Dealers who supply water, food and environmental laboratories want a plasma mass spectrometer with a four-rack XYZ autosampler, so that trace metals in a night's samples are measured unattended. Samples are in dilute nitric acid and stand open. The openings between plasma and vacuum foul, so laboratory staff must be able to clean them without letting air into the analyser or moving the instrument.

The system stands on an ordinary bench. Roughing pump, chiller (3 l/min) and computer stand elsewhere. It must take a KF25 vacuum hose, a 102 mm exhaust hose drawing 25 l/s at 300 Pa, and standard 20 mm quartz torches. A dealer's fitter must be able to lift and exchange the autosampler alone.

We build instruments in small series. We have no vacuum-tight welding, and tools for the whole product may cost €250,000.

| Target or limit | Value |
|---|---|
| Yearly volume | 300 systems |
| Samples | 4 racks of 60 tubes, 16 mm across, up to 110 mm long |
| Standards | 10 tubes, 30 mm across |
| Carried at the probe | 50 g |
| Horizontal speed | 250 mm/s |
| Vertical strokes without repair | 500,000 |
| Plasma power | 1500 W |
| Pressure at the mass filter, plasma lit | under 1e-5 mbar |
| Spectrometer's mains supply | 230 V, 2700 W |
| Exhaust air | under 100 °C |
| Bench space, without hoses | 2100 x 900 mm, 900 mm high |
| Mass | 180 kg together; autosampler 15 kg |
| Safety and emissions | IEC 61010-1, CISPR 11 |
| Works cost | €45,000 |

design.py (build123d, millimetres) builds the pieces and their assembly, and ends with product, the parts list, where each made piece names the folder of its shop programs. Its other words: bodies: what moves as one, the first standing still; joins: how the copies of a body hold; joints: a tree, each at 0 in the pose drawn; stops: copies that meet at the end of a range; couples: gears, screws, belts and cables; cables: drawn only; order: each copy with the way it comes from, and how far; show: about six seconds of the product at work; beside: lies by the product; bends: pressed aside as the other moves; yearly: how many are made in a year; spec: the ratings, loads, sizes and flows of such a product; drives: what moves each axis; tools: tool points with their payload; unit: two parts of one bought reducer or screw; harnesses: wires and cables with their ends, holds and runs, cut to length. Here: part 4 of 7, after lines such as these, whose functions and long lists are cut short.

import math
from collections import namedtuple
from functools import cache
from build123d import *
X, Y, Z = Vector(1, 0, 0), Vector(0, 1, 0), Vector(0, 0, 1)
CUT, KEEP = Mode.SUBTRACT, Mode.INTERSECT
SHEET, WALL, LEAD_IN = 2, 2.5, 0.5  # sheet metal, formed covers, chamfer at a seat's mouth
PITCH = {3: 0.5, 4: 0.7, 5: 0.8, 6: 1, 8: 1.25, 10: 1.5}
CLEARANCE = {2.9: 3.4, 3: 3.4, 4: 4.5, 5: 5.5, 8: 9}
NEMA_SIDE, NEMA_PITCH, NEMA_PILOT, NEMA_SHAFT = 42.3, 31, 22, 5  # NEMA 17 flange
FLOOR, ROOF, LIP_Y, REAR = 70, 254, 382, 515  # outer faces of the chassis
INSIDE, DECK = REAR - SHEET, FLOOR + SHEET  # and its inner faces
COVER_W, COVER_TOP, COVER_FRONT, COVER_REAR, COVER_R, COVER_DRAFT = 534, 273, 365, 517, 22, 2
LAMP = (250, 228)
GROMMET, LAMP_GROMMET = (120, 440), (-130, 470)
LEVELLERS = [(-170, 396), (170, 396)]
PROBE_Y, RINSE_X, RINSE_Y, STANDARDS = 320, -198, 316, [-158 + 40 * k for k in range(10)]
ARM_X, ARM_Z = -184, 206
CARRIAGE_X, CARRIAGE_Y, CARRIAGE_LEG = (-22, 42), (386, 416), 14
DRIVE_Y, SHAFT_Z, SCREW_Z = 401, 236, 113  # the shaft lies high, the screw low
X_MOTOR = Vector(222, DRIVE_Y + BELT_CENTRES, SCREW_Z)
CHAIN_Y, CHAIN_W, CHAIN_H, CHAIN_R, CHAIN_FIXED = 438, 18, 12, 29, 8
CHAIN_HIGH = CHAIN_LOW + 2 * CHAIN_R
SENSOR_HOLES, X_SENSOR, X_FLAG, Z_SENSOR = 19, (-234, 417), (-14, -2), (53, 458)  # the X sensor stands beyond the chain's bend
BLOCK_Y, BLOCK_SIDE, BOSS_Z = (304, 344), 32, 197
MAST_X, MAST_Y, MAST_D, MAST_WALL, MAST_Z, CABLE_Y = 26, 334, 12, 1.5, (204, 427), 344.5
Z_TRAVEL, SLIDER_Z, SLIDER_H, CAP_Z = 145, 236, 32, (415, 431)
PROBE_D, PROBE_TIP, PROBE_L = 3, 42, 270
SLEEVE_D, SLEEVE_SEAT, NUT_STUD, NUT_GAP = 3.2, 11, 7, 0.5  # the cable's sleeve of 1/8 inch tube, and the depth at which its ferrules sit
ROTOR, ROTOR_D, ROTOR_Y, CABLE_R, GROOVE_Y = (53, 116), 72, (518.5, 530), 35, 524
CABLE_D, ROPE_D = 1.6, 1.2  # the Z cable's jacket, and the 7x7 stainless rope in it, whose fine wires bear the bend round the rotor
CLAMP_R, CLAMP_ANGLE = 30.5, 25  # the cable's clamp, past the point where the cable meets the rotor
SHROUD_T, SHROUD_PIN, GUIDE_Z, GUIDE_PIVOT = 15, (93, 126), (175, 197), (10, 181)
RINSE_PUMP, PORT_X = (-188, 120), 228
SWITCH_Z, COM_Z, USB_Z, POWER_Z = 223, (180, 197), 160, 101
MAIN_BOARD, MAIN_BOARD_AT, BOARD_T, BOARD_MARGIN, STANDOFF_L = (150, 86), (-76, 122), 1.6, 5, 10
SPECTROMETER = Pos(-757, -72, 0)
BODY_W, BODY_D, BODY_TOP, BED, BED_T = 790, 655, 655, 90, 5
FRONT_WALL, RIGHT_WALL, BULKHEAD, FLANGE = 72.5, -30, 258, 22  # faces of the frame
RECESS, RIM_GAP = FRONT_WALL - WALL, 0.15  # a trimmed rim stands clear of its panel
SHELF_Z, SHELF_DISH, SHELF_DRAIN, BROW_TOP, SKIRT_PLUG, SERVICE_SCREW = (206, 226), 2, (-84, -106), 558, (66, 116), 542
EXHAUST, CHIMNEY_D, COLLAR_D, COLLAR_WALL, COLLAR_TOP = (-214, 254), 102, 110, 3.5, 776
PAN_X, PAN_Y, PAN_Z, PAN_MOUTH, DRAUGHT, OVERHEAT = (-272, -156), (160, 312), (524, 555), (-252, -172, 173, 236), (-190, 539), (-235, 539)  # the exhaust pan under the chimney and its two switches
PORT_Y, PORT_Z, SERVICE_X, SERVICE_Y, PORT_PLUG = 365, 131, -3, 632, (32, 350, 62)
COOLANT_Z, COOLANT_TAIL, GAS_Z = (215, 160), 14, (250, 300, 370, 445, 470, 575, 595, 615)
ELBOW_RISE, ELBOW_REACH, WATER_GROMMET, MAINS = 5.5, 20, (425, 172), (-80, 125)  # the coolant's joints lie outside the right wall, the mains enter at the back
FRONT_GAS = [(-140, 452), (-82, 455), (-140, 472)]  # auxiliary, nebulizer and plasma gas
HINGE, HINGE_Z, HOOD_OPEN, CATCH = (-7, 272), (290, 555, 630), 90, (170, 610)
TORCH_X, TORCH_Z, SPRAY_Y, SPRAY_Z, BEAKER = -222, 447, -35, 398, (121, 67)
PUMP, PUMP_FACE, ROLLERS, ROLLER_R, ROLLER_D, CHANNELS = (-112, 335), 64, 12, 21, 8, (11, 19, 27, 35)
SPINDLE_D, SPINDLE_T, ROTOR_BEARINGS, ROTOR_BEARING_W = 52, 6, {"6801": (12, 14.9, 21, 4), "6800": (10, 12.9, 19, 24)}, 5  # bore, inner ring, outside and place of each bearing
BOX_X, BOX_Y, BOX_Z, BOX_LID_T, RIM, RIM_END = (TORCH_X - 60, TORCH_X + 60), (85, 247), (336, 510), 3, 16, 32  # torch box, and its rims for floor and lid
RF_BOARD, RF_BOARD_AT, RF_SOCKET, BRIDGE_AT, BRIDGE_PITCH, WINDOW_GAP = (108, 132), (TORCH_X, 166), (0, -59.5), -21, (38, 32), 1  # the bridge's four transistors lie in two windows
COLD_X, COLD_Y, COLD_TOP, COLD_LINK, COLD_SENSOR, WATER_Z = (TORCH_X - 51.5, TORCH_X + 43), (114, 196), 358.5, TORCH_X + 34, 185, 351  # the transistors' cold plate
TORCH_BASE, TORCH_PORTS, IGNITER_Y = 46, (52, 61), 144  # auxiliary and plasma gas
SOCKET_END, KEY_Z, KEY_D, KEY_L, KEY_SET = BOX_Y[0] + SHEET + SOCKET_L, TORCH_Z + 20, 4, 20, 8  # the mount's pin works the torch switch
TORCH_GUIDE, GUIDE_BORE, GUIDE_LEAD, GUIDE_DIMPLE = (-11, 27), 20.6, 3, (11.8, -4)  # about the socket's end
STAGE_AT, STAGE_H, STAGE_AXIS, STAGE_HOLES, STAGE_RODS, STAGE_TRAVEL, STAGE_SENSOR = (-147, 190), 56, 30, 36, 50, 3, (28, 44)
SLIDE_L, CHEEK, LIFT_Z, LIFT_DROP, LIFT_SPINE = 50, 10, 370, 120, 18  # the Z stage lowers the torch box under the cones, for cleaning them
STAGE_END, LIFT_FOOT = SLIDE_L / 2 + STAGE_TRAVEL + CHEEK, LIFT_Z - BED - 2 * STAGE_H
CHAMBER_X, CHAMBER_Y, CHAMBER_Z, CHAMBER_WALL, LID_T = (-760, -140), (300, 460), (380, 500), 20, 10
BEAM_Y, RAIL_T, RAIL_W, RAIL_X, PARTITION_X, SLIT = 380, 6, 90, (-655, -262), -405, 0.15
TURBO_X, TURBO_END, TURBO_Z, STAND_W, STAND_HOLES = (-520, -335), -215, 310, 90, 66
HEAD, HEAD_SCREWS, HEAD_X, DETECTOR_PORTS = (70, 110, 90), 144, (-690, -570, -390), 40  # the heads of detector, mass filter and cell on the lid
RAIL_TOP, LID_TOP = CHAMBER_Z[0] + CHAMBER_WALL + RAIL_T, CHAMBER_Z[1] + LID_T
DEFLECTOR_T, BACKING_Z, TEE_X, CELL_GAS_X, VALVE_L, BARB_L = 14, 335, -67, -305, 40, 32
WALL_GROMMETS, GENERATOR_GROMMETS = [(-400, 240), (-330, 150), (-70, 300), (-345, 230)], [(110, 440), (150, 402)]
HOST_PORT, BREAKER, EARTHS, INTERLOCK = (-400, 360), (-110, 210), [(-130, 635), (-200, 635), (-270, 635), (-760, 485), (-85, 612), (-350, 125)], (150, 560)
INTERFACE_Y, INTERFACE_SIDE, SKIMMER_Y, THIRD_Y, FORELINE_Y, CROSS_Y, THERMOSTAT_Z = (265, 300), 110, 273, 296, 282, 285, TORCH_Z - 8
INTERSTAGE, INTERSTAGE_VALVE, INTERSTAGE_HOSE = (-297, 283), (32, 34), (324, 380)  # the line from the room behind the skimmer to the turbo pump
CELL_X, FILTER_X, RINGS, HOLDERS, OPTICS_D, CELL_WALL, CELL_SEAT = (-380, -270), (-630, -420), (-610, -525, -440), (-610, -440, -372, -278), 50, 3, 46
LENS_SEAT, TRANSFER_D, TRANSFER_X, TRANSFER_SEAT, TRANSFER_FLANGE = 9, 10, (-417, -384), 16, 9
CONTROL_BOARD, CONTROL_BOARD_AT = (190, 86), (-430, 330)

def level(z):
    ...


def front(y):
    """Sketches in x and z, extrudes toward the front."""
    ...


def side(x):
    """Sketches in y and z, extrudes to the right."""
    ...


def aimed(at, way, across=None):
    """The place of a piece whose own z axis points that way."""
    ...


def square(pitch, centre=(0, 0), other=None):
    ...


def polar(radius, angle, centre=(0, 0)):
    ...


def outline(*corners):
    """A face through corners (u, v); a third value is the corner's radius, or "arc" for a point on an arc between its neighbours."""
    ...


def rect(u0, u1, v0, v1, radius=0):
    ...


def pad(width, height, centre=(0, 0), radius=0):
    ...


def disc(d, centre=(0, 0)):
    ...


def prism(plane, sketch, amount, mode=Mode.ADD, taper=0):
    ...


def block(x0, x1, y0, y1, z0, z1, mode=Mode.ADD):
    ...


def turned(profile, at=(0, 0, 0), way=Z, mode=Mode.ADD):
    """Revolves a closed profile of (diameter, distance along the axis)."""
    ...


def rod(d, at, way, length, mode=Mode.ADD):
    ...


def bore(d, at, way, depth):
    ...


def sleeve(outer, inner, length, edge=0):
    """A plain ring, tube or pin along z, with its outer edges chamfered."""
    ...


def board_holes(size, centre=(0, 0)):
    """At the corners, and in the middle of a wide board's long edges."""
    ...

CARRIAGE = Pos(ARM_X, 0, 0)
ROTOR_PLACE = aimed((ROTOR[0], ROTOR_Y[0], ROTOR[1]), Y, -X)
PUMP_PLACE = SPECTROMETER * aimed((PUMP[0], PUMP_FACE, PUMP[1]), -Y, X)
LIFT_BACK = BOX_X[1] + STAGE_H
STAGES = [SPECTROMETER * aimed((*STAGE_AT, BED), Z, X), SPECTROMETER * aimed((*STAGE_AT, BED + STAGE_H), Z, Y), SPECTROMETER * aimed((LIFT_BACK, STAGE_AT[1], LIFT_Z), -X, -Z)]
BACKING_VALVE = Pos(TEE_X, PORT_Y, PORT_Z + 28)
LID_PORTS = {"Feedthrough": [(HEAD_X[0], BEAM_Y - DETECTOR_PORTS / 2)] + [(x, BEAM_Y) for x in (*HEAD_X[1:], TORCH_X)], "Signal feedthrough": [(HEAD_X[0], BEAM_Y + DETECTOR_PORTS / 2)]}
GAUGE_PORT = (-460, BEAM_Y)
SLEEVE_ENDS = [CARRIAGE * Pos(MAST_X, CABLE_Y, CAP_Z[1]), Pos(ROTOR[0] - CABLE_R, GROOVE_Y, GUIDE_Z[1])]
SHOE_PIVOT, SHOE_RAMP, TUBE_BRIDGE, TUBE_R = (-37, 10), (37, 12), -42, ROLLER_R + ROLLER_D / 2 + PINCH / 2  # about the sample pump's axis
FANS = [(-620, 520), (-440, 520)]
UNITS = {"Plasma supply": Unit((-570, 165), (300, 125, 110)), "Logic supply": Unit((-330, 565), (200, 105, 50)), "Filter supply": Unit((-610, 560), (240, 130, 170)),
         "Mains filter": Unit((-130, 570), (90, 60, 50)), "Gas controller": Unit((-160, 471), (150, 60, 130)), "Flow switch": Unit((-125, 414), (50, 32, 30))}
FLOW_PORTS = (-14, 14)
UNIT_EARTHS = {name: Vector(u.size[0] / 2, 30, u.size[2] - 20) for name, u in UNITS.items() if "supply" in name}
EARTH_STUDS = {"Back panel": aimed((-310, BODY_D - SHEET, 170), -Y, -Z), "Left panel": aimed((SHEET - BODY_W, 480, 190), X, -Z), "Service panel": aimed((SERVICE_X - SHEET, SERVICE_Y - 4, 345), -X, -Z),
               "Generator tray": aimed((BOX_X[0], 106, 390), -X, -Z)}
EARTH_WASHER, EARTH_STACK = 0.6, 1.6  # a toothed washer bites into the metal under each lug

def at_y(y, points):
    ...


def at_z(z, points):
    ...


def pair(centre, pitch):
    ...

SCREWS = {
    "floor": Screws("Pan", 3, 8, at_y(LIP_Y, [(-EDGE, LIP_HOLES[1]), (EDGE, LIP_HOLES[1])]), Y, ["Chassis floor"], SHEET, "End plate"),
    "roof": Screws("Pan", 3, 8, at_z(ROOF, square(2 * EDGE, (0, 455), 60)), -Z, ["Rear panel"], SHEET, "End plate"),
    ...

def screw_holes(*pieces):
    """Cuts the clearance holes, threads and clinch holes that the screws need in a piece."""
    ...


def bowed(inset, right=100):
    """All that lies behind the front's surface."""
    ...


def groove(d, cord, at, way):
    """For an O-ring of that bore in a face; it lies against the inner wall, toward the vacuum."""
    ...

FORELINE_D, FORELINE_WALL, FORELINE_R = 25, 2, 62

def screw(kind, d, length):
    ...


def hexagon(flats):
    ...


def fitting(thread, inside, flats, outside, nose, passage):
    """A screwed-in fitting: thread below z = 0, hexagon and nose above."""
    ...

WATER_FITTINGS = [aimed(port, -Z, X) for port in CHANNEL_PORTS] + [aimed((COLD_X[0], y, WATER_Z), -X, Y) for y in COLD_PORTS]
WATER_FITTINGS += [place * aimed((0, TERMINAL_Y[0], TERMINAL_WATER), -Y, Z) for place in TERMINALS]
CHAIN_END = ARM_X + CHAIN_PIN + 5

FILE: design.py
def unit(name):
    length, width, high = UNITS[name].size
    with BuildPart() as part:
        prism(level(0), pad(length, width, radius=3), high)
        prism(level(0), pad(length + 32, width - 20, radius=3), SHEET)
        prism(level(0), [disc(CLEARANCE[4], (k * (length / 2 + 8), 0)) for k in (-1, 1)], SHEET, CUT)
        if name in UNIT_EARTHS:
            bore(4, UNIT_EARTHS[name], -X, 9)
        if name == "Flow switch":
            prism(level(high), [disc(12, (x, 0)) for x in FLOW_PORTS], 14)
            prism(level(high), [disc(6, (x, 0)) for x in FLOW_PORTS], 14, CUT)
    return part.part


def make_fan():
    with BuildPart() as part:
        prism(level(0), pad(120, 120, radius=6), 25)
        prism(level(0), [disc(115)] + [disc(CLEARANCE[4], p) for p in square(105)], 25, CUT)
        rod(44, (0, 0, 0), Z, 23)
        prism(level(0), [pad(118, 5), pad(5, 118)], 3)
        for k in range(7):
            prism(Plane(Rot(0, 0, k * 360 / 7) * Pos(0, 0, 13) * Rot(35, 0, 0)), rect(15, 54, -12, 12), 1.5)
    return part.part


def make_interlock_switch():
    with BuildPart() as part:
        prism(side(RIGHT_WALL - SHEET), pad(16, 30, INTERLOCK, 2), -12)
        rod(6, (RIGHT_WALL - SHEET, *INTERLOCK), X, -RIGHT_WALL - WALL)  # the hood holds this plunger in
        screw_holes("Interlock switch")
    return part.part


def make_hinge_foot():
    """About the hinge's pin"""
    wall = RIGHT_WALL - HINGE[0]
    with BuildPart() as part:
        prism(level(-15), outline((wall, -42), (wall + 7, -42), (wall + 7, -6), (-5, -6), (-5, 0), (wall, 0)), 30)
        for z in (-15, 9):
            prism(level(z), [disc(7), rect(-6, 0, -3.5, 0)], 6)
        rod(4, (0, 0, -15), Z, 30)
        prism(side(wall), [disc(4, p) for p in pair((-34, 0), 18)], 7, CUT)
    return part.part


def make_hinge_leaf():
    """Its tail meets the foot when the hood is open"""
    skin = -HINGE[0] - WALL - SHEET
    with BuildPart() as part:
        prism(level(-9), [disc(8), rect(0, 3, 0, 7.5), rect(0, skin, -20, 0)], 17.9)
        prism(side(skin), rect(-60, -8, -35, 35, 4), -2)
        bore(4.05, (0, 0, -9), Z, 18)
    return part.part


def make_hood_catch():
    with BuildPart() as part:
        prism(side(RIGHT_WALL), pad(14, 40, CATCH, 2), -RIGHT_WALL - WALL - SHEET)
        prism(side(RIGHT_WALL), [disc(4, p) for p in pair(CATCH, 24)], 10, CUT)
    return part.part


def make_igniter():
    """Its electrode sparks through the torch's wall into the argon"""
    wall, at = BOX_X[0] + SHEET, (IGNITER_Y, TORCH_Z)
    with BuildPart() as part:
        prism(side(wall), pad(24, 50, at, 3), 3)
        prism(side(wall), pad(24, 30, at, 2), 25)
        rod(2, (wall, *at), X, TORCH_X - GUIDE_BORE / 2 - 1 - wall)
        screw_holes("Igniter")
    return part.part


def make_turbo_pump():
    """One rotor with three inlets along it: for mass filter and detector, for deflector and cell, and for the room behind the skimmer."""
    (first, second), top = TURBO_X, CHAMBER_Z[0]
    with BuildPart() as part:
        prism(level(top), rect(first - 65, second + 65, BEAM_Y - 75, BEAM_Y + 75, 8), -10)
        block(first - 60, second + 60, BEAM_Y - 54, BEAM_Y + 54, TURBO_Z, top)
        rod(112, (TURBO_END, BEAM_Y, TURBO_Z), -X, TURBO_END - first + 62)
        block(first, first + 100, BEAM_Y - 35, BEAM_Y + 35, 205, 270)  # drive unit
        prism(level(INTERSTAGE_HOSE[0]), [pad(32, 32, INTERSTAGE), rect(INTERSTAGE[0] - 32, INTERSTAGE[0], INTERSTAGE[1] - 16, BEAM_Y)], -32)  # its duct passes beside the flange's screw
        rod(FORELINE_D, (*INTERSTAGE, INTERSTAGE_HOSE[0]), Z, 22)  # third inlet
        bore(20, (*INTERSTAGE, INTERSTAGE_HOSE[0] + 22), -Z, 48)
        rod(12, (TURBO_END, BEAM_Y, BACKING_Z), X, 20)  # exhaust
        for x in TURBO_X:
            bore(100, (x, BEAM_Y, top), -Z, 13)
            groove(106, 3.5, (x, BEAM_Y, top), -Z)
        screw_holes("Turbo pump")
    return part.part


def make_gate_valve():
    """Two screws from outside draw it onto the wall. They lie within its O-ring and the interface's."""
    wall = CHAMBER_Y[0] + CHAMBER_WALL
    with BuildPart() as part:
        block(TORCH_X - 31, TORCH_X + 31, wall, wall + 13, RAIL_TOP - 4, TORCH_Z + 35)
        bore(14, (TORCH_X, wall, TORCH_Z), Y, 13)
        groove(50, 2.5, (TORCH_X, wall, TORCH_Z), Y)
        prism(front(wall), [disc(4, (x, z)) for x, _, z in SCREWS["gate valve"].seats], -9, CUT)
    return part.part


def make_detector():
    with BuildPart() as part:
        prism(level(RAIL_TOP), pad(44, 80, (-685, BEAM_Y), 3), 6)
        block(-722, -642, BEAM_Y - 20, BEAM_Y + 20, RAIL_TOP + 6, TORCH_Z + 22)
        bore(10, (-642, BEAM_Y, TORCH_Z), -X, 15)
        screw_holes("Detector")
    return part.part


FILTER_RODS = [polar(9.4, 45 + 90 * k) for k in range(4)]


def make_filter_ring():
    with BuildPart() as part:
        add(sleeve(OPTICS_D, 24, 12, 1))
        prism(level(0), [disc(10.1, p) for p in FILTER_RODS] + [pad(36, 4), pad(4, 36)], 12, CUT)
    return part.part


def make_window():
    """Its tongue closes the hood's slit, and ties the strip beside it to the rest."""
    with BuildPart() as part:
        block(-246, -28, 0, 40, BROW_TOP + 0.5, 640)
        block(-246, -195, 0, 40, 640, 706)
        add(bowed(WALL), mode=KEEP)
        add(bowed(WALL + 3), mode=CUT)
    return part.part


def make_exhaust_duct():
    folds = [(CHIMNEY_D + (2 if k % 2 == 0 else 11), 20 + 6 * k) for k in range(27)]
    with BuildPart() as part:
        turned([(CHIMNEY_D, 0), (CHIMNEY_D + 5, 0), (CHIMNEY_D + 5, 14), *folds, *[(d - 2, z) for d, z in folds[::-1]]])
    return part.part


def make_coolant_coupling():
    with BuildPart() as part:
        add(fitting(16, COOLANT_TAIL, 22, 82, 17, 0))
        turned([(0, 8), (30, 8), (36, 12), (36, 32), (31, 36), (31, 58), (35, 62), (35, 70), (0, 70)])
        bore(10, (0, 0, -COOLANT_TAIL), Z, 8)  # M10 x 1
        bore(8, (0, 0, -COOLANT_TAIL), Z, COOLANT_TAIL + 82)
    return part.part


def make_water_elbow():
    """Its body swivels on its stud, and takes the tube along x"""
    with BuildPart() as part:
        add(fitting(10, 6, 12, 2 * ELBOW_RISE, 11, 0))
        rod(10, (0, 0, ELBOW_RISE), X, ELBOW_REACH)
        bore(4, (0, 0, -6), Z, ELBOW_RISE + 9)
        bore(6, (0, 0, ELBOW_RISE), X, ELBOW_REACH)
    return part.part


def make_vacuum_coupling():
    """Clamps the foreline by its compression ring, and the hose's KF25 flange by its wing nut."""
    with BuildPart() as part:
        turned([(FORELINE_D, 0), (34, 0), (34, 12), (54, 14), (54, 26), (36, 28), (36, 40), (21, 40), (21, 15), (FORELINE_D, 15)])
        block(-5, 5, 25, 42, 15, 25)
        prism(side(-2), outline((42, 14), (42, 26), (60, 38, 4), (54, 20), (60, 2, 4)), 4)
    return part.part


def make_port_plug():
    """Shuts the roughing port when the hose is off; it hangs from its origin."""
    with BuildPart() as part:
        turned([(0, 0), (16, 0), (18, -1), (18, -13), (28, -19), (28, -44), (24, -46), (0, -46)])
    return part.part


def make_torch():
    """Outer tube, auxiliary tube and injector. Its foot is drawn at the size over its three O-rings"""
    auxiliary, plasma = (y - TORCH_BASE for y in TORCH_PORTS)
    with BuildPart() as part:
        turned([(2, -28), (6, -28), (6, 0), (20.1, 0), (20.1, 39), (20, 40), (20, 197), (18, 197), (18, 12), (16, 12), (16, 171), (14, 171), (14, 3), (6, 3), (6, 169), (2, 169)])
        bore(4, (0, 5, auxiliary), Y, 6)
        bore(4, (0, 8.1, plasma), Y, 3)
    return part.part


def make_spray_chamber():
    """Cyclonic: outlet on top, drain below, the nebulizer's socket at the side. The outlet is drawn at the size over its O-rings"""
    with BuildPart() as part:
        turned([(0, 45), (12.1, 45), (12.1, 20), (48, 8), (48, -8), (8, -24), (8, -40), (0, -40)])
        rod(16, (0, 0, 0), X, 52)
        turned([(0, 45), (8, 45), (8, 18), (44, 6.5), (44, -7), (4, -23), (4, -40), (0, -40)], mode=CUT)
        bore(6, (0, 0, 0), X, 52)
    return part.part


def make_nebulizer():
    with BuildPart() as part:
        turned([(0.6, -36), (2, -36), (6, -26), (6, 0), (9, 2), (9, 62), (0.6, 62)])
        rod(7, (0, 3, 24), Y, 26)  # argon
    return part.part


def make_shoe_pivot():
    with BuildPart() as part:
        turned([(0, -5), (4, -5), (4, 0), (5, 0), (5, 39), (9, 39), (9, 43), (0, 43)])
        prism(level(43), hexagon(3), -2.5, CUT)
    return part.part


def make_shoe_adjuster():
    with BuildPart() as part:
        turned([(0, 0), (2, 0), (2, 2), (4, 2), (4, 28), (7.4, 28), (7.4, 35), (0, 35)])
    return part.part


PUMP_TUBES = {"Pump tube": 0.38, "Standard pump tube": 0.19, "Drain pump tube": 1.14}  # bores: the drain takes seven times what sample and standard bring
TUBE_WALL = 0.85


def pump_tube(name):
    inner = PUMP_TUBES[name]
    with BuildPart() as part:
        with BuildLine():
            Line((-TUBE_R, -60), (-TUBE_R, 0))
            ThreePointArc((-TUBE_R, 0), (0, TUBE_R), (TUBE_R, 0))
            Line((TUBE_R, 0), (TUBE_R, -60))
        with BuildSketch(Plane(origin=(-TUBE_R, -60, 0), z_dir=Y)):
            Circle(inner / 2 + TUBE_WALL)
            Circle(inner / 2, mode=CUT)
        sweep()
        for x in (-TUBE_R, TUBE_R):
            turned([(1.5, 0), (5.5, 0), (5.5, 3), (1.5, 3)], (x, TUBE_BRIDGE - 4, 0), -Y)  # stops
    return part.part


def make_beaker():
    with BuildPart() as part:
        turned([(0, 0), (46, 0), (50, 3), (50, 66), (54, 70), (51, 70), (47, 66), (47, 4), (44, 2), (0, 2)])
    return part.part


def make_standard_tube():
    """Holds the internal standard. The origin is the centre of its round bottom."""
    with BuildPart() as part:
        Sphere(8)
        rod(16, (0, 0, 0), Z, 100)
        bore(14, (0, 0, 0), Z, 100)
    return part.part


# ---------------------------------------------------------------- copies of the fasteners


def screw_size(s):
    return f"{'M' * (s.d in PITCH)}{s.d}x{s.length}"


def screw_name(s):
    return f"{s.kind} screw {screw_size(s)}"


def screw_places(s, depth=0):
    return [place * aimed(Vector(point) + s.way * depth, -s.way) for place in s.places for point in s.seats]


def screws(kind, d, length):
    return [place * screw(kind, d, length) for s in SCREWS.values() if s[:3] == (kind, d, length) for place in screw_places(s)]


def named(*keys):
    """The copies of those sets of screws."""
    found, count = {}, {}
    for key, s in SCREWS.items():
        first = count.get(s[:3], 0)
        count[s[:3]] = first + len(s.seats) * len(s.places)
        found[key] = copies(screw_name(s), count[s[:3]], first + 1)
    return [name for key in keys for name in found[key]]


def copies(piece, last, first=1):
    return [f"{piece}-{k}" for k in range(first, last + 1)]


def clinch_nuts(d):
    """The sheet and the place of each clinch nut of that thread."""
    nuts = [(s.into, place * Rot(180, 0, 0)) for s in SCREWS.values() if s.clinch and s.d == d for place in screw_places(s, s.grip + SHEET)]
    return nuts + [("Chassis floor", Pos(*p, DECK)) for p in LEVELLERS if d == 4]


STANDOFFS = [("Rear panel", aimed(p, -Y)) for p in at_y(REAR, board_holes(MAIN_BOARD, MAIN_BOARD_AT))]
STANDOFFS += [("Bulkhead", SPECTROMETER * aimed(p, -Y)) for p in at_y(BULKHEAD + SHEET, board_holes(CONTROL_BOARD, CONTROL_BOARD_AT))]
RF_STANDOFFS = [("Generator tray", SPECTROMETER * aimed(p, Z)) for p in at_z(BOX_Z[0], board_holes(RF_BOARD, RF_BOARD_AT))]
INSERTS = {"Clinch nut M3": clinch_nuts(3), "Clinch nut M4": clinch_nuts(4), "Standoff": STANDOFFS, "Long standoff": RF_STANDOFFS}
EARTH_POINTS = [SPECTROMETER * place for place in EARTH_STUDS.values()] + screw_places(SCREWS["earth"], EARTH_STACK) + screw_places(SCREWS["unit earths"], EARTH_STACK)


def inserts_in(sheet):
    return [(f"{piece}-{k + 1}", place) for piece, found in INSERTS.items() for k, (host, place) in enumerate(found) if host == sheet]


def on_bed(x, y, z):
    """A point of the spectrometer, in the product's frame."""
    return SPECTROMETER.position + Vector(x, y, z)


# ---------------------------------------------------------------- wiring but for the energy chain

# Autosampler: 24 V 3.3 A from its desk supply, by socket, switch and a 4 A fuse to the main board, which makes 5 V 0.5 A.
#   X, Y and Z motors (1.5, 1, 1.5 A): a TMC2226 each, on J9, J7 (through the chain) and J8. Home sensors: J6, J7, J8. Rinse pump (0.33 A): a MOSFET on J5. Lamp: J4. Ports: J2, J3.
# Spectrometer: 230 V 12 A by a 13 A breaker and the mains filter to three supplies. The cord's earth has a screw of its own; filter and supplies are earthed from a second one.
#   Back, left and service panel and the generator's tray have an earth wire each. The other panels are earthed by their screws and masked faces
#   0 to 200 V, limited to 10 A and set over the bus, feed the RF board. The board's ground lies on the tray by its four screws.
#   To light the plasma the rail rises to 80 V, where the unloaded coil carries 26 A for 5.5 A from the supply. The controller fires the igniter (24 V, J10), and raises the rail to 190 V once the plasma burns.
#   That supply's enable input and the igniter have current only through seven contacts in series: hood shut (J4), torch seated (J10), exhaust draught and exhaust thermostat (J4),
#   coolant flow and the interface's thermostat (J9), the cold plate's thermostat (J10).
#   The drivers of the three torch slides (about 8 W each, 1 A together) are fed from behind the hood's contact, so an open hood stops them too.
#   The torch switch's other contact tells the controller that the torch is out. Only then does it draw the Y stage back and let the lift below its working 3 mm.
#   The filter supply drives deflector and gate valve, and gives 24 V and set points to three heads on the chamber's lid. These make the RF and the detector's 2 kV on their feedthroughs, and count the pulses there.
#   24 V 11 A feeds turbo pump (6 A), gas controller (0.5 A) and the control board (4 A fuse): stage and pump motors on J5 to J8, a TMC2226 each; the stages' home sensors on J5 to J7;
#   fans, gauge and bus on J3; interface, backing and interstage valve on J9.
# No motor has a brake or an encoder, and there is no stop button: the power switch and the breaker cut the drives.

Tie = namedtuple("Tie", "host place")
TIES = {
    **{f"ports {k}": Tie("Rear panel-1", aimed((x, INSIDE, 205), -Y, X)) for k, x in enumerate((30, 140), 1)},
    **{f"roof {k}": Tie("Rear panel-1", aimed((x, 420, ROOF), Z, X)) for k, x in enumerate((195, 50, -90), 1)},
    **{name: Tie("Chassis floor-1", aimed((x, y, DECK), Z, X)) for name, x, y in (("X 1", 30, 484), ("X 2", 125, 484), ("Z", -12, 466), ("home", -212, 464))},
    "fixed": Tie("Chassis floor-1", aimed((CHAIN_FIXED + 32, CHAIN_Y, DECK), Z, -X)),
    "carriage": Tie("Carriage-1", CARRIAGE * aimed((29, DRIVE_Y, 180), -Z, Y)),
    **{name: Tie("Bed plate-1", aimed(on_bed(x, y, BED), Z, Y)) for name, x, y in (("mains 1", -290, 450), ("mains 2", -300, 350), ("system", -400, 440))},
    **{f"motors {k}": Tie("Bulkhead-1", aimed(on_bed(x, BULKHEAD, 190), -Y, X)) for k, x in enumerate((-300, -130), 1)},
    **{name: Tie("Bed plate-1", aimed(on_bed(x, y, BED), Z, way)) for name, x, y, way in (("stage 1", -280, 205, -Y), ("stage 2", -235, 112, X), ("valves 1", -250, 315, X), ("valves 2", -150, 295, X))},
    **{f"valves {k}": Tie("Bulkhead-1", aimed(on_bed(x, BULKHEAD + SHEET, z), Y, Z)) for k, x, z in ((3, -330, 385), (4, -125, 290), (5, -322, 272))},
    "lift": Tie("Lift column-1", aimed(on_bed(LIFT_BACK + LIFT_SPINE, STAGE_AT[1] + 20, 370), X, Z)),
    **{f"hood {k}": Tie("Front wall-1", aimed(on_bed(x, FRONT_WALL + SHEET, 545), Y, X)) for k, x in enumerate((-330, -130), 1)},
    **{f"gas {k}": Tie("Right wall-1", aimed(on_bed(RIGHT_WALL - SHEET, *p), -X, (0, -1, 0.5))) for k, p in enumerate(((350, 275), (185, 335)), 1)},
    "plasma": Tie("Front wall-1", aimed(on_bed(-385, FRONT_WALL + SHEET, 400), Y, Z)),
    "generator": Tie("Generator tray-1", aimed(on_bed(BOX_X[0], GENERATOR_GROMMETS[0][0], 485), -X, -Z)),
    "gauge": Tie("Vacuum chamber-1", aimed(on_bed(-460, CHAMBER_Y[1], 440), Y, Z)),
    "fans": Tie("Back panel-1", aimed(on_bed(-460, BODY_D - SHEET, 300), -Y, Z)),
    "pump": Tie("Right wall-1", aimed(on_bed(RIGHT_WALL - SHEET, 170, 210), -X, (0, -1, 0.5))),
}


def turn_of(place, way):
    return (Location((0, 0, 0), place.orientation) * Pos(way)).position


def ties(d, *names):
    """Holds for a bundle of that diameter on those mounts."""
    return {name: {"tie": f"Tie mount-{list(TIES).index(name) + 1}", "at": (TIES[name].place * Pos(0, 0, 4.7 + d / 2)).position, "along": turn_of(TIES[name].place, X)} for name in names}


def sockets(board, *references):
    return {reference: {"board": f"{board}-1", "ref": reference, "keyed": "by the length of its branch"} for reference in references}


def end(on, by, at, out, row=None, **more):
    return {"on": on, "by": by, "at": at, "out": out, **({"row": row} if row else {}), **more}


def wires(start, first, finish, size, amps, *nets, to=1):
    """Wires from pin first on, to pin to on; a net is given with its colour."""
    return [[net.split()[0], f"{start}.{first + k}", f"{finish}.{to + k}", f"{size} {net.split()[1]}", amps] for k, net in enumerate(nets)]


def phases(socket, motor, axis, amps, size="AWG24"):
    return wires(socket, 1, motor, size, amps, f"{axis}_A1 black", f"{axis}_A2 yellow", f"{axis}_B2 blue", f"{axis}_B1 red")


def home(socket, first, axis, size="AWG26", sensor="sensor", plus="+5V"):
    return wires(socket, first, sensor, size, 0.03, f"{plus} orange", f"{axis}_HOME white", "GND grey")


def harness(name, after, ends, holds, runs, wires=(), **more):
    return {"name": name, "after": after, "ends": ends, "holds": holds, "runs": runs, "wires": wires, **more}


def line(name, after, kind, d, start, finish, *way):
    """A ready-made cable or hose between two ends."""
    return harness(name, after, {"a": start, "b": finish}, {}, [["a", *way, "b"]], cables=[{"kind": kind, "d": d, "from": "a", "to": "b"}])


def in_vacuum(k, branches, piece="Feedthrough", title="Vacuum leads"):
    """PTFE leads from a feedthrough's barrel connectors; each branch has its end, its way and its nets."""
    leads = [(name, pin, *net.split(maxsplit=1)) for name, (_, _, *nets) in branches.items() for pin, net in enumerate(nets, 1)]
    ends = {"pins": end(f"{piece}-{k}", "screw", on_bed(*LID_PORTS[piece][k - 1], CHAMBER_Z[1]), -Z, Y, pitch=2.5)} | {name: branch[0] for name, branch in branches.items()}
    return harness(f"{title} {k}", "Lid seal-1", ends, {}, [["pins", *branch[1], name] for name, branch in branches.items()],
                   [[net, f"pins.{n}", f"{name}.{pin}", f"AWG26 PTFE {colour}", 0.2] for n, (name, pin, net, colour) in enumerate(leads, 1)])


def wall_grommet(k):
    return on_bed(WALL_GROMMETS[k][0], BULKHEAD, WALL_GROMMETS[k][1])


EARTH_WIRE = "1.5 mm2 flex green-yellow"
SERIAL_PINS = {2: "TX yellow", 3: "RX violet", 5: "GND black"}  # DE-9 socket of a data set (TIA-574), for a straight cable
STAGE_NETS = ("TX", "TY", "TZ")
USB_NETS, BUS_NETS, MAINS_NETS, DC_NETS = ("VBUS red", "USB_DM white", "USB_DP green", "GND black"), ("BUS_A yellow", "BUS_B violet"), ("L brown", "N blue"), ("+24V red", "GND black")
HARNESSES = [
    harness("Ports", "Socket nut-1",
            sockets("Main board", "J1", "J2", "J3") | {f"com{k}": end(f"Serial socket-{k}", "solder", (PORT_X, REAR - 12, z), -Y, X, pins={str(n): (PORT_X + 2.77 * (n - 3), REAR - 12, z + 1.4) for n in SERIAL_PINS})
                                                       for k, z in enumerate(COM_Z, 1)}
            | {"supply": end("Power socket-1", "solder", (PORT_X, REAR - 12, POWER_Z), Z, X, pitch=6), "switch": end("Power switch-1", "solder", (PORT_X, REAR - 12, SWITCH_Z), -Y, Z, pitch=7),
               "usb": end("USB socket-1", "solder", (PORT_X, REAR - 16, USB_Z), -Y, Z, pitch=2)},
            ties(5, "ports 1", "ports 2"),
            [["J1", 90, "ports 1"], {"via": ["J2", 150, "ports 1"], "cover": "twisted"}, ["J3", 120, "ports 1"], {"via": ["ports 1", 112, "ports 2"], "cover": "braid"}, ["ports 2", 105, "switch"],
             ["ports 2", 110, "com1"], ["ports 2", 105, "com2"], {"via": ["ports 2", 120, "usb"], "cover": "twisted"}, ["ports 2", 150, (205, 504, 150), "supply"]],
            [["SUPPLY", "supply.1", "switch.1", "AWG20 red", 3.3], ["VIN", "switch.2", "J1.1", "AWG20 red", 3.3], ["GND", "supply.2", "J1.2", "AWG20 black", 3.3]]
            + wires("J2", 1, "usb", "AWG26", 0.05, *USB_NETS)
            + [w for k in (1, 2) for n, (pin, net) in enumerate(SERIAL_PINS.items(), 3 * k - 2) for w in wires("J3", n, f"com{k}", "AWG26", 0.01, f"COM{k}_" * (pin < 5) + net, to=pin)]),
    harness("Rinse pump", "Rinse pump-1", sockets("Main board", "J5") | {"pump": end("Rinse pump-1", "lead", (RINSE_PUMP[0] + 18.5, 466, RINSE_PUMP[1]), X, Z)}, {},
            [{"via": ["J5", 55, "pump"], "cover": "twisted"}], wires("J5", 1, "pump", "AWG22", 0.33, "+24V red", "PUMP black")),
    harness("X motor", "@rear panel", sockets("Main board", "J9") | {"motor": end("X motor-1", "lead", X_MOTOR + (-48, 8, -15), -X, Y)}, ties(3.4, "X 1", "X 2"),
            [["J9", 65, "X 1", 97, "X 2", 60, "motor"]], phases("J9", "motor", "X", 1.5)),
    harness("X home", "@rear panel", sockets("Main board", "J6") | {"sensor": end("Home sensor-1", "lead", (X_SENSOR[0] - 3.2, X_SENSOR[1], DECK + 1.8), -X, Y)}, ties(2.2, "home"),
            [["J6", 105, "home", 72, (-240, 450, DECK + 2), (-244, 428, DECK + 2), "sensor"]], home("J6", 1, "X")),
    harness("Z drive", "@rear panel",
            sockets("Main board", "J8") | {"motor": end("Z motor-1", "lead", (ROTOR[0] - NEMA_SIDE / 2, 470, ROTOR[1] - 8), -X, Z),
                                           "sensor": end("Home sensor-2", "lead", (Z_SENSOR[0] - 3.2, Z_SENSOR[1] + 4, DECK + 1.8), -X, Y)},
            ties(4, "Z"), [["J8", 60, "Z", 60, "motor"], ["Z", 65, "sensor"]], phases("J8", "motor", "Z", 1.5) + home("J8", 6, "Z")),
    harness("Y drive", "@rear panel",
            sockets("Main board", "J7") | {"motor": end("Y motor-1", "lead", (ARM_X + 8, 445, ARM_Z - NEMA_SIDE / 2), -Z, X),
                                           "sensor": end("Home sensor-3", "lead", (ARM_X + MAST_X + 3.2, CARRIAGE_Y[0] - 2, BOSS_Z - 1), X, Z)},
            {"moving": {"tie": "Chain end-1", "at": (CHAIN_END + 6.5, CHAIN_Y, CHAIN_HIGH), "along": -X}} | ties(3.1, "fixed") | ties(2.4, "carriage"),
            [{"via": ["J7", 235, (-60, 462, 100), (30, 442, 112), (66, CHAIN_Y, 95), "fixed"], "cover": "braid"}, {"via": ["fixed", 346, "moving"], "chain": True},
             ["moving", 70, (ARM_X + 37, 442, 150), "motor"], ["moving", 64, (ARM_X + 33, 430, 150), "carriage", 45, (ARM_X + 35, 382, 180), "sensor"]],
            phases("J7", "motor", "Y", 1, "AWG26 flex") + home("J7", 5, "Y", "AWG26 flex")),
    harness("Lamp", "@rear panel", sockets("Main board", "J4") | {"lamp": end("Lamp-1", "JST ZH 2", (LAMP[0], COVER_FRONT + 5.5, LAMP[1]), Y, X)}, ties(2, "roof 1", "roof 2", "roof 3"),
            [{"via": ["J4", 190, (*LAMP_GROMMET, ROOF - 10), (*LAMP_GROMMET, ROOF + 4), "roof 3", 142, "roof 2", 147, "roof 1", 118, (240, 384, 259), (248, 378, 245), "lamp"], "cover": "twisted"}],
            wires("J4", 1, "lamp", "AWG26", 0.01, "LAMP red", "GND black")),
    harness("Mains cord", "@service panel",
            {"wall": {"by": "open", "at": (-500, 680, 6), "out": -X}, "strip": {"by": "strip", "at": on_bed(MAINS[0], BODY_D - 32, MAINS[1]), "along": Y},
             "breaker": end("Breaker-1", "spade 6.3", on_bed(BREAKER[0], BODY_D - 40, BREAKER[1] - 12), -Y, X, pitch=11), "earth": end(named("earth")[0], "ring M4", on_bed(*EARTHS[0], BED + EARTH_WASHER), X, Z)},
            {"gland": {"by": "Mains gland-1", "at": on_bed(MAINS[0], BODY_D + 8, MAINS[1]), "along": Y}},
            [["wall", 430, on_bed(-20, 750, 70), "gland", 40, "strip"], ["strip", 115, on_bed(-82, 602, 155), on_bed(-104, 583, 180), "breaker"], ["strip", 105, on_bed(-100, 607, 115), "earth"]],
            wires("strip", 1, "breaker", "1.5 mm2 600 V", 12, *MAINS_NETS) + [["PE", "strip.3", "earth.1", EARTH_WIRE]],
            cables=[{"kind": "3x1.5 rubber cable", "d": 10, "from": "wall", "to": "strip", "cores": [["L", "1", "1", "brown", 12], ["N", "2", "2", "blue", 12], ["PE", "3", "3", "green-yellow"]]}]),
    harness("Breaker", "@back panel",
            {"breaker": end("Breaker-1", "spade 6.3", on_bed(BREAKER[0], BODY_D - 40, BREAKER[1] + 12), -Y, X, pitch=11), "filter": end("Mains filter-1", "spade 6.3", on_bed(-105, 550, 140), Z, X, pitch=11)},
            {}, [["breaker", 110, "filter"]], wires("breaker", 1, "filter", "1.5 mm2 600 V", 12, "L1 brown", "N1 blue")),

    harness("Supplies", "@bulkhead",
            {"filter": end("Mains filter-1", "ferrule", on_bed(-165, 570, 140), Z, Y, pitch=5.5), "logic": end("Logic supply-1", "ferrule", on_bed(-250, 590, 140), Z, Y, pitch=9.5),
             "rods": end("Filter supply-1", "ferrule", on_bed(-490, 600, 170), X, Y, pitch=9.5), "plasma": end("Plasma supply-1", "ferrule", on_bed(-420, 200, 140), X, Y, pitch=9.5),
             "earth": end(named("earth")[1], "ring M4", on_bed(*EARTHS[1], BED + EARTH_WASHER), -Y, Z)}
            | {f"{unit} case": end(name, "ring M4", on_bed(*point) - X, way, X)
               for unit, name, point, way in zip(("plasma", "logic", "rods"), named("unit earths"), SCREWS["unit earths"].seats, (Y, Z, -Z))},
            ties(7, "mains 1", "mains 2") | {"rods fork": {"at": on_bed(-420, 595, 205), "along": X}, "plasma fork": {"at": on_bed(-350, 215, 155), "along": (1, 1, 0)}},
            [["filter", 115, "logic"], ["filter", 120, on_bed(-195, 592, 150), "earth"], {"via": ["filter", 300, on_bed(-260, 560, 205), "rods fork"], "cover": "sleeve"},
             {"via": ["filter", 245, on_bed(-220, 525, 180), on_bed(-280, 500, 130), "mains 1", 103, "mains 2", 170, wall_grommet(1), "plasma fork"], "cover": "sleeve"},
             ["filter", 95, "logic case"], ["rods fork", 80, "rods"], ["rods fork", 85, "rods case"], ["plasma fork", 75, "plasma"], ["plasma fork", 85, "plasma case"]],
            [w for k, (unit, amps) in enumerate((("plasma", 9), ("rods", 1.3), ("logic", 1.3)))
             for w in wires("filter", 3 * k + 1, unit, "1.5 mm2 600 V", amps, "L2 brown", "N2 blue") + [["PE", f"filter.{3 * k + 3}", f"{unit} case.1", EARTH_WIRE]]] + [["PE", "filter.10", "earth.1", EARTH_WIRE]]),
    *[harness(f"{panel} earth", f"@{panel.lower()}", {"bed": end(named("earth")[k + 1], "ring M4", on_bed(*EARTHS[k + 1], BED + EARTH_WASHER), way, Z),
                                                      "stud": end(f"Earth stud-{k}", "ring M4", (SPECTROMETER * place * Pos(0, 0, EARTH_WASHER)).position, turn_of(place, X), turn_of(place, Z))},
              {}, [["bed", *run, "stud"]], [["PE", "bed.1", "stud.1", EARTH_WIRE]])
      for k, ((panel, place), way, run) in enumerate(zip(EARTH_STUDS.items(), (-X, Y, X, -X), ([110, on_bed(-310, 638, 125)], [130, on_bed(-765, 510, 135)], [280, on_bed(-70, 618, 200), on_bed(-31, 620, 292)], [340, on_bed(-385, 120, 180), on_bed(-320, 108, 280)])), 1)],
    harness("System", "@back panel",
            sockets("Control board", "J1", "J2", "J3") | {f"fan{k}": end(f"Fan-{k}", "lead", on_bed(x, 640, z - 60), -Z, X) for k, (x, z) in enumerate(FANS, 1)}
            | {"supply": end("Logic supply-1", "ferrule", on_bed(-395, 512.5, 120), -Y, X, pitch=9.5), "turbo": end("Turbo pump-1", "pluggable 5.08 4", on_bed(-420, BEAM_Y, 240), X, Y),
               "gas": end("Gas controller-1", "pluggable 3.81 4", on_bed(-235, 475, 190), -X, Y), "head": end("Vacuum gauge-1", "JST XH 3", on_bed(*GAUGE_PORT, LID_TOP + 80), Z, X),
               "rods": end("Filter supply-1", "JST XH 2", on_bed(-490, 530, 230), X, Y), "usb": end("USB socket-2", "solder", on_bed(HOST_PORT[0], BODY_D - 16, HOST_PORT[1]), -Y, X, pitch=2)},
            {"wall": {"at": on_bed(WALL_GROMMETS[0][0], BULKHEAD - 8, WALL_GROMMETS[0][1] - 8), "along": Y}} | ties(8, "system") | ties(3, "gauge") | ties(4.5, "fans"),
            [["J1", 205, on_bed(-385, 190, 290), "wall"], {"via": ["J2", 235, on_bed(-440, 190, 290), "wall"], "cover": "twisted"}, {"via": ["J3", 220, on_bed(-425, 190, 290), "wall"], "cover": "braid"},
             {"via": ["wall", 240, on_bed(-398, 330, 150), "system"], "cover": "braid"}, ["system", 75, "supply"], ["system", 195, on_bed(-375, 400, 160), "turbo"], {"via": ["system", 220, on_bed(-370, 478, 150), "gas"], "cover": "ties"},
             ["system", 385, on_bed(-440, 480, 200), "gauge", 260, on_bed(-460, 440, 610), "head"], {"via": ["system", 325, on_bed(-450, 500, 150), on_bed(-460, 600, 230), "fans"], "cover": "braid"},
             ["system", 205, on_bed(-430, 495, 180), "rods"], ["fans", 250, "fan1"], ["fans", 170, on_bed(-450, 625, 380), "fan2"], {"via": ["fans", 105, "usb"], "cover": "twisted"}],
            wires("J1", 1, "supply", "AWG16", 3.5, "VIN>+24V red", "GND black") + wires("supply", 3, "turbo", "AWG16", 6, *DC_NETS) + wires("supply", 5, "gas", "AWG16", 0.5, *DC_NETS)
            + wires("J2", 1, "usb", "AWG26", 0.05, *USB_NETS) + [w for k in (1, 2) for w in wires("J3", 2 * k - 1, f"fan{k}", "AWG22", 0.17, "+24V red", "FAN black")]
            + wires("J3", 5, "head", "AWG22", 0.1, "+24V red", "GAUGE white", "GND black") + wires("J3", 8, "turbo", "AWG24", 0.05, *BUS_NETS, to=3) + wires("J3", 10, "gas", "AWG24", 0.05, *BUS_NETS, to=3)
            + wires("J3", 12, "rods", "AWG24", 0.05, *BUS_NETS)),
    harness("Motors", "@sample pump",
            sockets("Control board", "J5", "J6", "J7", "J8") | {"P": end("Pump motor-1", "lead", on_bed(PUMP[0], RECESS + SPINDLE_T + 43, PUMP[1] - NEMA_SIDE / 2), -Z, X)}
            | {axis: end(f"Stage motor-{k + 1}", "lead", (STAGES[k] * Pos(-72, 0, STAGE_AXIS + 12)).position, turn_of(STAGES[k], -X), turn_of(STAGES[k], Y)) for k, axis in enumerate(STAGE_NETS[:2])}
            | {"TZ": end("Lift motor-1", "lead", (STAGES[2] * Pos(-68, 0, STAGE_AXIS - NEMA_SIDE / 2)).position, X, Y)}
            | {f"{axis} home": end(f"Stage sensor-{k + 1}", "lead", (STAGES[k] * Pos(-STAGE_END - 16, *STAGE_SENSOR)).position, turn_of(STAGES[k], -X), turn_of(STAGES[k], Y)) for k, axis in enumerate(STAGE_NETS)},
            ties(8, "motors 1") | ties(5.5, "motors 2") | ties(6, "stage 1") | ties(4.2, "stage 2", "lift") | ties(3.4, "pump"),
            [*[{"via": [f"J{5 + k}", 260 - 20 * k, on_bed(-440 + 20 * k, 205, 225), "motors 1"], "cover": "braid"} for k in range(4)],
             {"via": ["motors 1", 173, "motors 2"], "cover": "braid"}, {"via": ["motors 1", 130, "stage 1"], "cover": "braid"},
             ["stage 1", 85, "TX"], ["stage 1", 105, "TX home"], ["stage 1", 120, "stage 2"], ["stage 2", 155, on_bed(-160, 96, 160), "TY"], ["stage 2", 140, "TY home"],
             {"via": ["motors 2", 220, on_bed(-76, 230, 250), "lift"], "cover": "braid"}, ["lift", 90, "TZ"], ["lift", 160, on_bed(-105, 158, 440), "TZ home"],
             {"via": ["motors 2", 145, "pump", 165, "P"], "cover": "ties"}],
            [w for socket, axis, amps in (("J5", "TX", 1), ("J6", "TY", 1), ("J7", "TZ", 1), ("J8", "P", 1.5)) for w in phases(socket, axis, axis, amps, "AWG24 flex")]
            + [w for k, axis in enumerate(STAGE_NETS, 5) for w in home(f"J{k}", 5, axis, "AWG26 flex", f"{axis} home", "+24V")]),
    harness("Interlock", "@right wall",
            sockets("Control board", "J4") | {"switch": end("Interlock switch-1", "spade 4.8", on_bed(RIGHT_WALL - SHEET - 12, *INTERLOCK), -X, Z, pitch=8),
                                              "draught": end("Draught switch-1", "spade 4.8", on_bed(DRAUGHT[0], PAN_Y[0] - 30, DRAUGHT[1]), -Y, X, pitch=8),
                                              "overheat": end("Exhaust thermostat-1", "spade 4.8", on_bed(OVERHEAT[0], PAN_Y[0] - 16, OVERHEAT[1]), -Y, X, pitch=8),
                                              "enable": end("Plasma supply-1", "JST XH 4", on_bed(-470, 170, 200), Z, X)},
            ties(3.8, "hood 1", "hood 2"),
            [{"via": ["J4", 335, on_bed(-410, 120, 545), "hood 1", 203, "hood 2"], "cover": "twisted"}, {"via": ["hood 2", 115, "switch"], "cover": "twisted"},
             {"via": ["hood 1", 165, on_bed(-250, 92, 560), "draught"], "cover": "twisted"}, {"via": ["hood 1", 125, on_bed(-270, 92, 535), "overheat"], "cover": "twisted"},
             {"via": ["J4", 235, on_bed(-440, 165, 330), "enable"], "cover": "twisted"}],
            wires("J4", 1, "switch", "AWG22", 1.2, "+24V red", "SHUT orange")
            + [["SEATED", "J4.3", "draught.1", "AWG22 orange", 0.15], ["SUCTION", "draught.2", "overheat.1", "AWG22 grey", 0.15], ["DRAUGHT", "overheat.2", "J4.4", "AWG22 brown", 0.15]]
            + wires("J4", 5, "enable", "AWG22", 0.01, "READY white", "PLASMA black", *BUS_NETS)),
    harness("Valves", "@vacuum system",
            sockets("Control board", "J9") | {"interface": end("Interface valve-1", "lead", on_bed(TORCH_X + 15.5, FORELINE_Y, 350), X, Z),
                                              "backing": end("Line valve-1", "lead", on_bed(TEE_X - 11.5, PORT_Y, PORT_Z + 48), -X, Z),
                                              "interstage": end("Interstage valve-1", "lead", on_bed(-330, INTERSTAGE[1], TORCH_Z - 13), -Z, X),
                                              "flow": end("Flow switch-1", "lead", on_bed(*UNITS["Flow switch"].centre, BED + 30) - Y * 11, Z, X),
                                              "thermostat": end("Thermostat-1", "spade 4.8", on_bed(TORCH_X + INTERFACE_SIDE / 2 + 14, FORELINE_Y, THERMOSTAT_Z), X, Z, pitch=8)},
            ties(5.4, "valves 1") | ties(5, "valves 2") | ties(2.8, "valves 3", "valves 5") | ties(3.4, "valves 4"),
            [{"via": ["J9", 295, wall_grommet(3) + Z * 7, on_bed(-285, 305, 170), "valves 1"], "cover": "braid"}, {"via": ["valves 1", 105, "valves 2"], "cover": "braid"},
             {"via": ["valves 1", 230, "valves 5", 120, "valves 3", 55, "interstage"], "cover": "twisted"}, {"via": ["valves 2", 230, "valves 4"], "cover": "braid"},
             ["valves 4", 120, "interface"], ["valves 4", 165, "thermostat"],
             {"via": ["valves 2", 150, on_bed(-112, 325, 160), "backing"], "cover": "twisted"}, {"via": ["valves 2", 205, on_bed(-120, 320, 160), on_bed(-125, 380, 165), "flow"], "cover": "twisted"}],
            [w for k, valve in enumerate(("interface", "backing", "interstage")) for w in wires("J9", 2 * k + 1, valve, "AWG24", 0.33, "+24V red", f"{valve.upper()} black")]
            + wires("J9", 7, "flow", "AWG24", 0.15, "DRAUGHT brown", "FLOW blue") + wires("J9", 9, "thermostat", "AWG22", 0.15, "FLOW blue", "COOL white")),
    harness("Plasma", "@front wall",
            sockets("RF board", "J1") | sockets("Control board", "J10")
            | {"supply": end("Plasma supply-1", "ferrule", on_bed(-440, 120, 200), Z, X, pitch=9.5), "igniter": end("Igniter-1", "lead", on_bed(BOX_X[0] + 20, IGNITER_Y - 12, TORCH_Z + 10), -Y, Z),
               "torch": end("Torch switch-1", "lead", on_bed(TORCH_X, SOCKET_END + 10, KEY_Z + 4.5), Z, Y), "plate": end("Plate thermostat-1", "lead", on_bed(COLD_X[0] - 14, COLD_SENSOR, WATER_Z), -X, Y)},
            ties(7.5, "plasma", "generator") | {"fork": {"at": on_bed(BOX_X[0] + 8, *GENERATOR_GROMMETS[0]), "along": X}},
            [{"via": ["supply", 220, "plasma"], "cover": "twisted"}, {"via": ["J10", 255, on_bed(-480, 150, 335), "plasma"], "cover": "braid"},
             {"via": ["plasma", 215, on_bed(-335, 100, 520), "generator", 54, "fork"], "cover": "twisted"}, {"via": ["fork", 90, "J1"], "cover": "twisted"},
             {"via": ["fork", 33, "igniter"], "cover": "twisted"}, {"via": ["fork", 105, on_bed(TORCH_X - 32, 116, 485), "torch"], "cover": "twisted"},
             {"via": ["generator", 185, on_bed(BOX_X[0] - 14, 170, 430), "plate"], "cover": "twisted"}],
            wires("J1", 1, "supply", "AWG16 silicone", 10, "+200V red", "GND black") + wires("J10", 1, "torch", "AWG24 silicone", 0.15, "SHUT red", "SEATED orange", "OUT violet")
            + wires("J10", 4, "plate", "AWG24 silicone", 0.15, "COOL blue", "READY white") + wires("J10", 6, "igniter", "AWG24 silicone", 0.13, "READY white", "SPARK black")),
    *[line(f"Analyser {k}", "@vacuum system", "6x0.25 screened cable", 6.1, end("Filter supply-1", "push-pull 6", on_bed(60 * k - 760, 520, 260), Z),
           end(head, "push-pull 6", on_bed(x, BEAM_Y + HEAD[1] / 2, LID_TOP + 30), Y), length)
      for k, (head, x, length) in enumerate(zip(("Detector head-1", "RF head-1", "RF head-2"), HEAD_X, (290, 300, 370)), 1)],  # 24 V, set points and data only
    line("Analyser 4", "@vacuum system", "6x0.25 screened cable", 6.1, end("Filter supply-1", "push-pull 6", on_bed(-520, 520, 260), Z),
         end("Feedthrough-4", "push-pull 6", on_bed(TORCH_X, BEAM_Y, LID_TOP + 24), Z), 555, on_bed(-296, 450, 610)),  # the deflector's 100 V and the gate valve's 24 V
    in_vacuum(1, {"detector": (end("Detector-1", "screw", on_bed(HEAD_X[0], BEAM_Y - 20, TORCH_Z), -Y), [90], "DYNODE 3000 V red")}),
    in_vacuum(1, {"detector": (end("Detector-1", "screw", on_bed(HEAD_X[0], BEAM_Y + 20, TORCH_Z), Y, X, pitch=8), [90], "ANALOGUE white", "PULSE yellow")}, "Signal feedthrough", "Signal leads"),
    in_vacuum(2, {f"rod {k}": (end(f"Filter rod-{k}", "weld", on_bed(-596 + 10 * k, BEAM_Y, TORCH_Z) + way * 14.4, way), [80 if way.Z > 0 else 105], f"FILTER_{'AB'[k % 2]} 3000 V white")
                  for k, way in enumerate((Vector(0, *p).normalized() for p in FILTER_RODS), 1)}
              | {"transfer": (end("Transfer lens-1", "weld", on_bed(TRANSFER_X[0] + 2, BEAM_Y, TORCH_Z + TRANSFER_D / 2), Z), [200, on_bed(-525, BEAM_Y, 485), on_bed(-440, BEAM_Y, 489)], "TRANSFER yellow")}),
    in_vacuum(3, {f"rod {k}": (end(name, "weld", on_bed(*point) - X * 3, -X), [80 if point[2] > TORCH_Z else 95], f"CELL_{'ABBA'[k - 1]} white")
                  for k, (name, point) in enumerate(zip(named("cell exit"), SCREWS["cell exit"].seats), 1)}  # lugs under the heads
              | {"exit": (end("Cell lens-1", "weld", on_bed(CELL_X[0] - 1.2, BEAM_Y, TORCH_Z + 5.25), Z, after="Cell lens-1"), [80], "CELL_EXIT blue"),
                 "entry": (end("Cell lens-2", "weld", on_bed(CELL_X[1] + 2, BEAM_Y + 4.5, TORCH_Z), X), [225, on_bed(-375, BEAM_Y + 45, 470), on_bed(-272, BEAM_Y + 45, 450)], "CELL_ENTRY green")}),
    in_vacuum(4, {f"rod {k}": (end(f"Deflector rod-{k}", "weld", on_bed(*p, RAIL_TOP + DEFLECTOR_T + 54), Z), [70], f"BEND_{'ABBA'[k - 1]} white") for k, p in enumerate(square(28, (TORCH_X, BEAM_Y)), 1)}
              | {"valve": (end("Gate valve-1", "lead", on_bed(TORCH_X, CHAMBER_Y[0] + CHAMBER_WALL + 13, TORCH_Z + 30), Y, X), [75], "GATE red", "GND black")}),
    *[line(gas, "@service panel", "PU hose 6x4", 6, end(f"Gas fitting-{k + 1}", "fitting", on_bed(SERVICE_X - 9, SERVICE_Y, GAS_Z[k]), -X), end("Gas controller-1", "fitting", on_bed(x, 501, 200), Y), length)
      for gas, k, x, length in (("Argon", 1, -95, 220), ("Helium", 2, -150, 305))],  # the other six fittings only hold the patch lines outside
    line("Cell gas", "@vacuum system", "PU hose 6x4", 6, end("Gas controller-1", "fitting", on_bed(-200, 480, 220), Z), end("Cell gas inlet-1", "fitting", on_bed(CELL_GAS_X, BEAM_Y, LID_TOP + 22), Z), 465,
         on_bed(-230, 478, 480), on_bed(-280, 425, 565)),
    line("Backing", "Chamber stand-1", "vacuum hose", 16, end("Turbo pump-1", "fitting", on_bed(TURBO_END + 20, BEAM_Y, BACKING_Z), X),
         end("Backing barb-1", "fitting", (SPECTROMETER * BACKING_VALVE * Pos(0, 0, VALVE_L + BARB_L)).position, Z), 188),
    harness("Gas", "@right wall",
            {f"from {k}": end("Gas controller-1", "fitting", on_bed(-85, 447 + 18 * k, 200), X) for k in range(3)}
            | {f"to {k}": end(f"Gas fitting-{9 + k}", "fitting", on_bed(x, FRONT_WALL + 9, z), Y) for k, (x, z) in enumerate(FRONT_GAS)}, ties(13, "gas 1", "gas 2"),
            [*[[f"from {k}", length, "gas 1"] for k, length in enumerate((150, 165, 185))], ["gas 1", 195, wall_grommet(2), "gas 2"],
             ["gas 2", 210, on_bed(-90, 125, 430), "to 0"], ["gas 2", 180, "to 1"], ["gas 2", 235, on_bed(-90, 130, 460), "to 2"]],
            cables=[{"kind": "PU hose 6x4", "d": 6, "from": f"from {k}", "to": f"to {k}"} for k in range(3)]),
]


# ---------------------------------------------------------------- the Z cable, the liquid tubes, and the lines that the user connects


def strand(d, finish, *points):
    """A cable or tube through (body, point, way), or through points of the frame."""
    return {"d": d, "finish": finish, "through": [p if isinstance(p, tuple) and isinstance(p[0], str) else ("frame", p) for p in points]}


def service(z, out):
    return "frame", on_bed(SERVICE_X + out, SERVICE_Y, z), X * math.copysign(1, out)


def front_gas(k):
    return "frame", on_bed(FRONT_GAS[k][0], FRONT_WALL - 22, FRONT_GAS[k][1]), -Y


def water(k, way):
    """In a water fitting's mouth, on the way out of it (1) or into it (-1)."""
    return "frame" if k < 2 else "torch Z slide", (SPECTROMETER * WATER_FITTINGS[k] * Pos(0, 0, 20)).position, turn_of(WATER_FITTINGS[k], Z * way)


def well(k, way):
    """From a coupling's elbow along the outside of the right wall and in through its grommet (1), or back (-1)."""
    x, (y, z) = SERVICE_X - COOLANT_TAIL - ELBOW_RISE, pair(WATER_GROMMET, -6.6)[k]
    return [("frame", on_bed(x, SERVICE_Y - ELBOW_REACH + 10, COOLANT_Z[k]), -Y * way), on_bed(-12, y + 45, z), ("frame", on_bed(RIGHT_WALL - 1, y, z), -X * way)][::way]


def flow_switch(k, way):
    return "frame", on_bed(*UNITS["Flow switch"].centre, BED + 38) + X * FLOW_PORTS[k], Z * way


def into_box(k, way):
    return "torch Z slide", on_bed(BOX_X[0], *GENERATOR_GROMMETS[1]) + Y * 3.3 * k, X * way


def pump_end(channel, way):
    return "frame", (PUMP_PLACE * Pos(way * TUBE_R, -60, CHANNELS[channel])).position, Z * way


MAST_AT, GUIDE_X, TUBING, BENCH_HOLE = ARM_X + MAST_X, ROTOR[0] - CABLE_R, "#e6e8e6 plastic", Vector(-493, 674, 0)
ARCH = [("guide block", (GUIDE_X, GROOVE_Y, GUIDE_Z[1] + 6), Z), (60, 526, 277), (102, 520, 369), (108, 500, 465), (64, 465, 550), (-13, 420, 588), ("Z drive", (-100, 373, 560)), ("Z drive", (MAST_AT, CABLE_Y, CAP_Z[1] + 6), -Z)]
Z_CABLE = f"7x7 stainless 316 wire rope {ROPE_D}, jacketed to {CABLE_D} in green PA12"
CABLES = [
    strand(SLEEVE_D, "white plastic", ("guide block", SLEEVE_ENDS[1].position - Z * SLEEVE_SEAT, Z), *ARCH, ("Z drive", SLEEVE_ENDS[0].position - Z * SLEEVE_SEAT, -Z)),  # sleeve; PTFE with a bore of 2
    strand(CABLE_D, "green plastic", ("Z rotor", (ROTOR_PLACE * Pos(*polar(CABLE_R, -CLAMP_ANGLE), GROOVE_Y - ROTOR_Y[0])).position), ("frame", (GUIDE_X, GROOVE_Y, ROTOR[1]), Z), *ARCH,
           ("probe", (MAST_AT, CABLE_Y, SLIDER_Z + SLIDER_H), -Z)) | {"kind": Z_CABLE},  # the slider's weight keeps it taut along the mast
    strand(1.6, TUBING, ("probe", (MAST_AT, PROBE_Y, PROBE_TIP + PROBE_L), Z), ("Z drive", (MAST_AT + 12, 335, 500)), ("Z drive", (-100, 370, 557)), (-13, 417, 585), (64, 462, 547), (105, 499, 464),
           (99, 522, 370), (50, 534, 270), (-60, 570, 70), (-260, 580, 3), (-420, 470, 3), (-590, 250, 3), (-580, -30, 3), (-700, -110, 80), (-790, -90, 240), pump_end(3, 1)),  # sample tube, tied to the sleeve
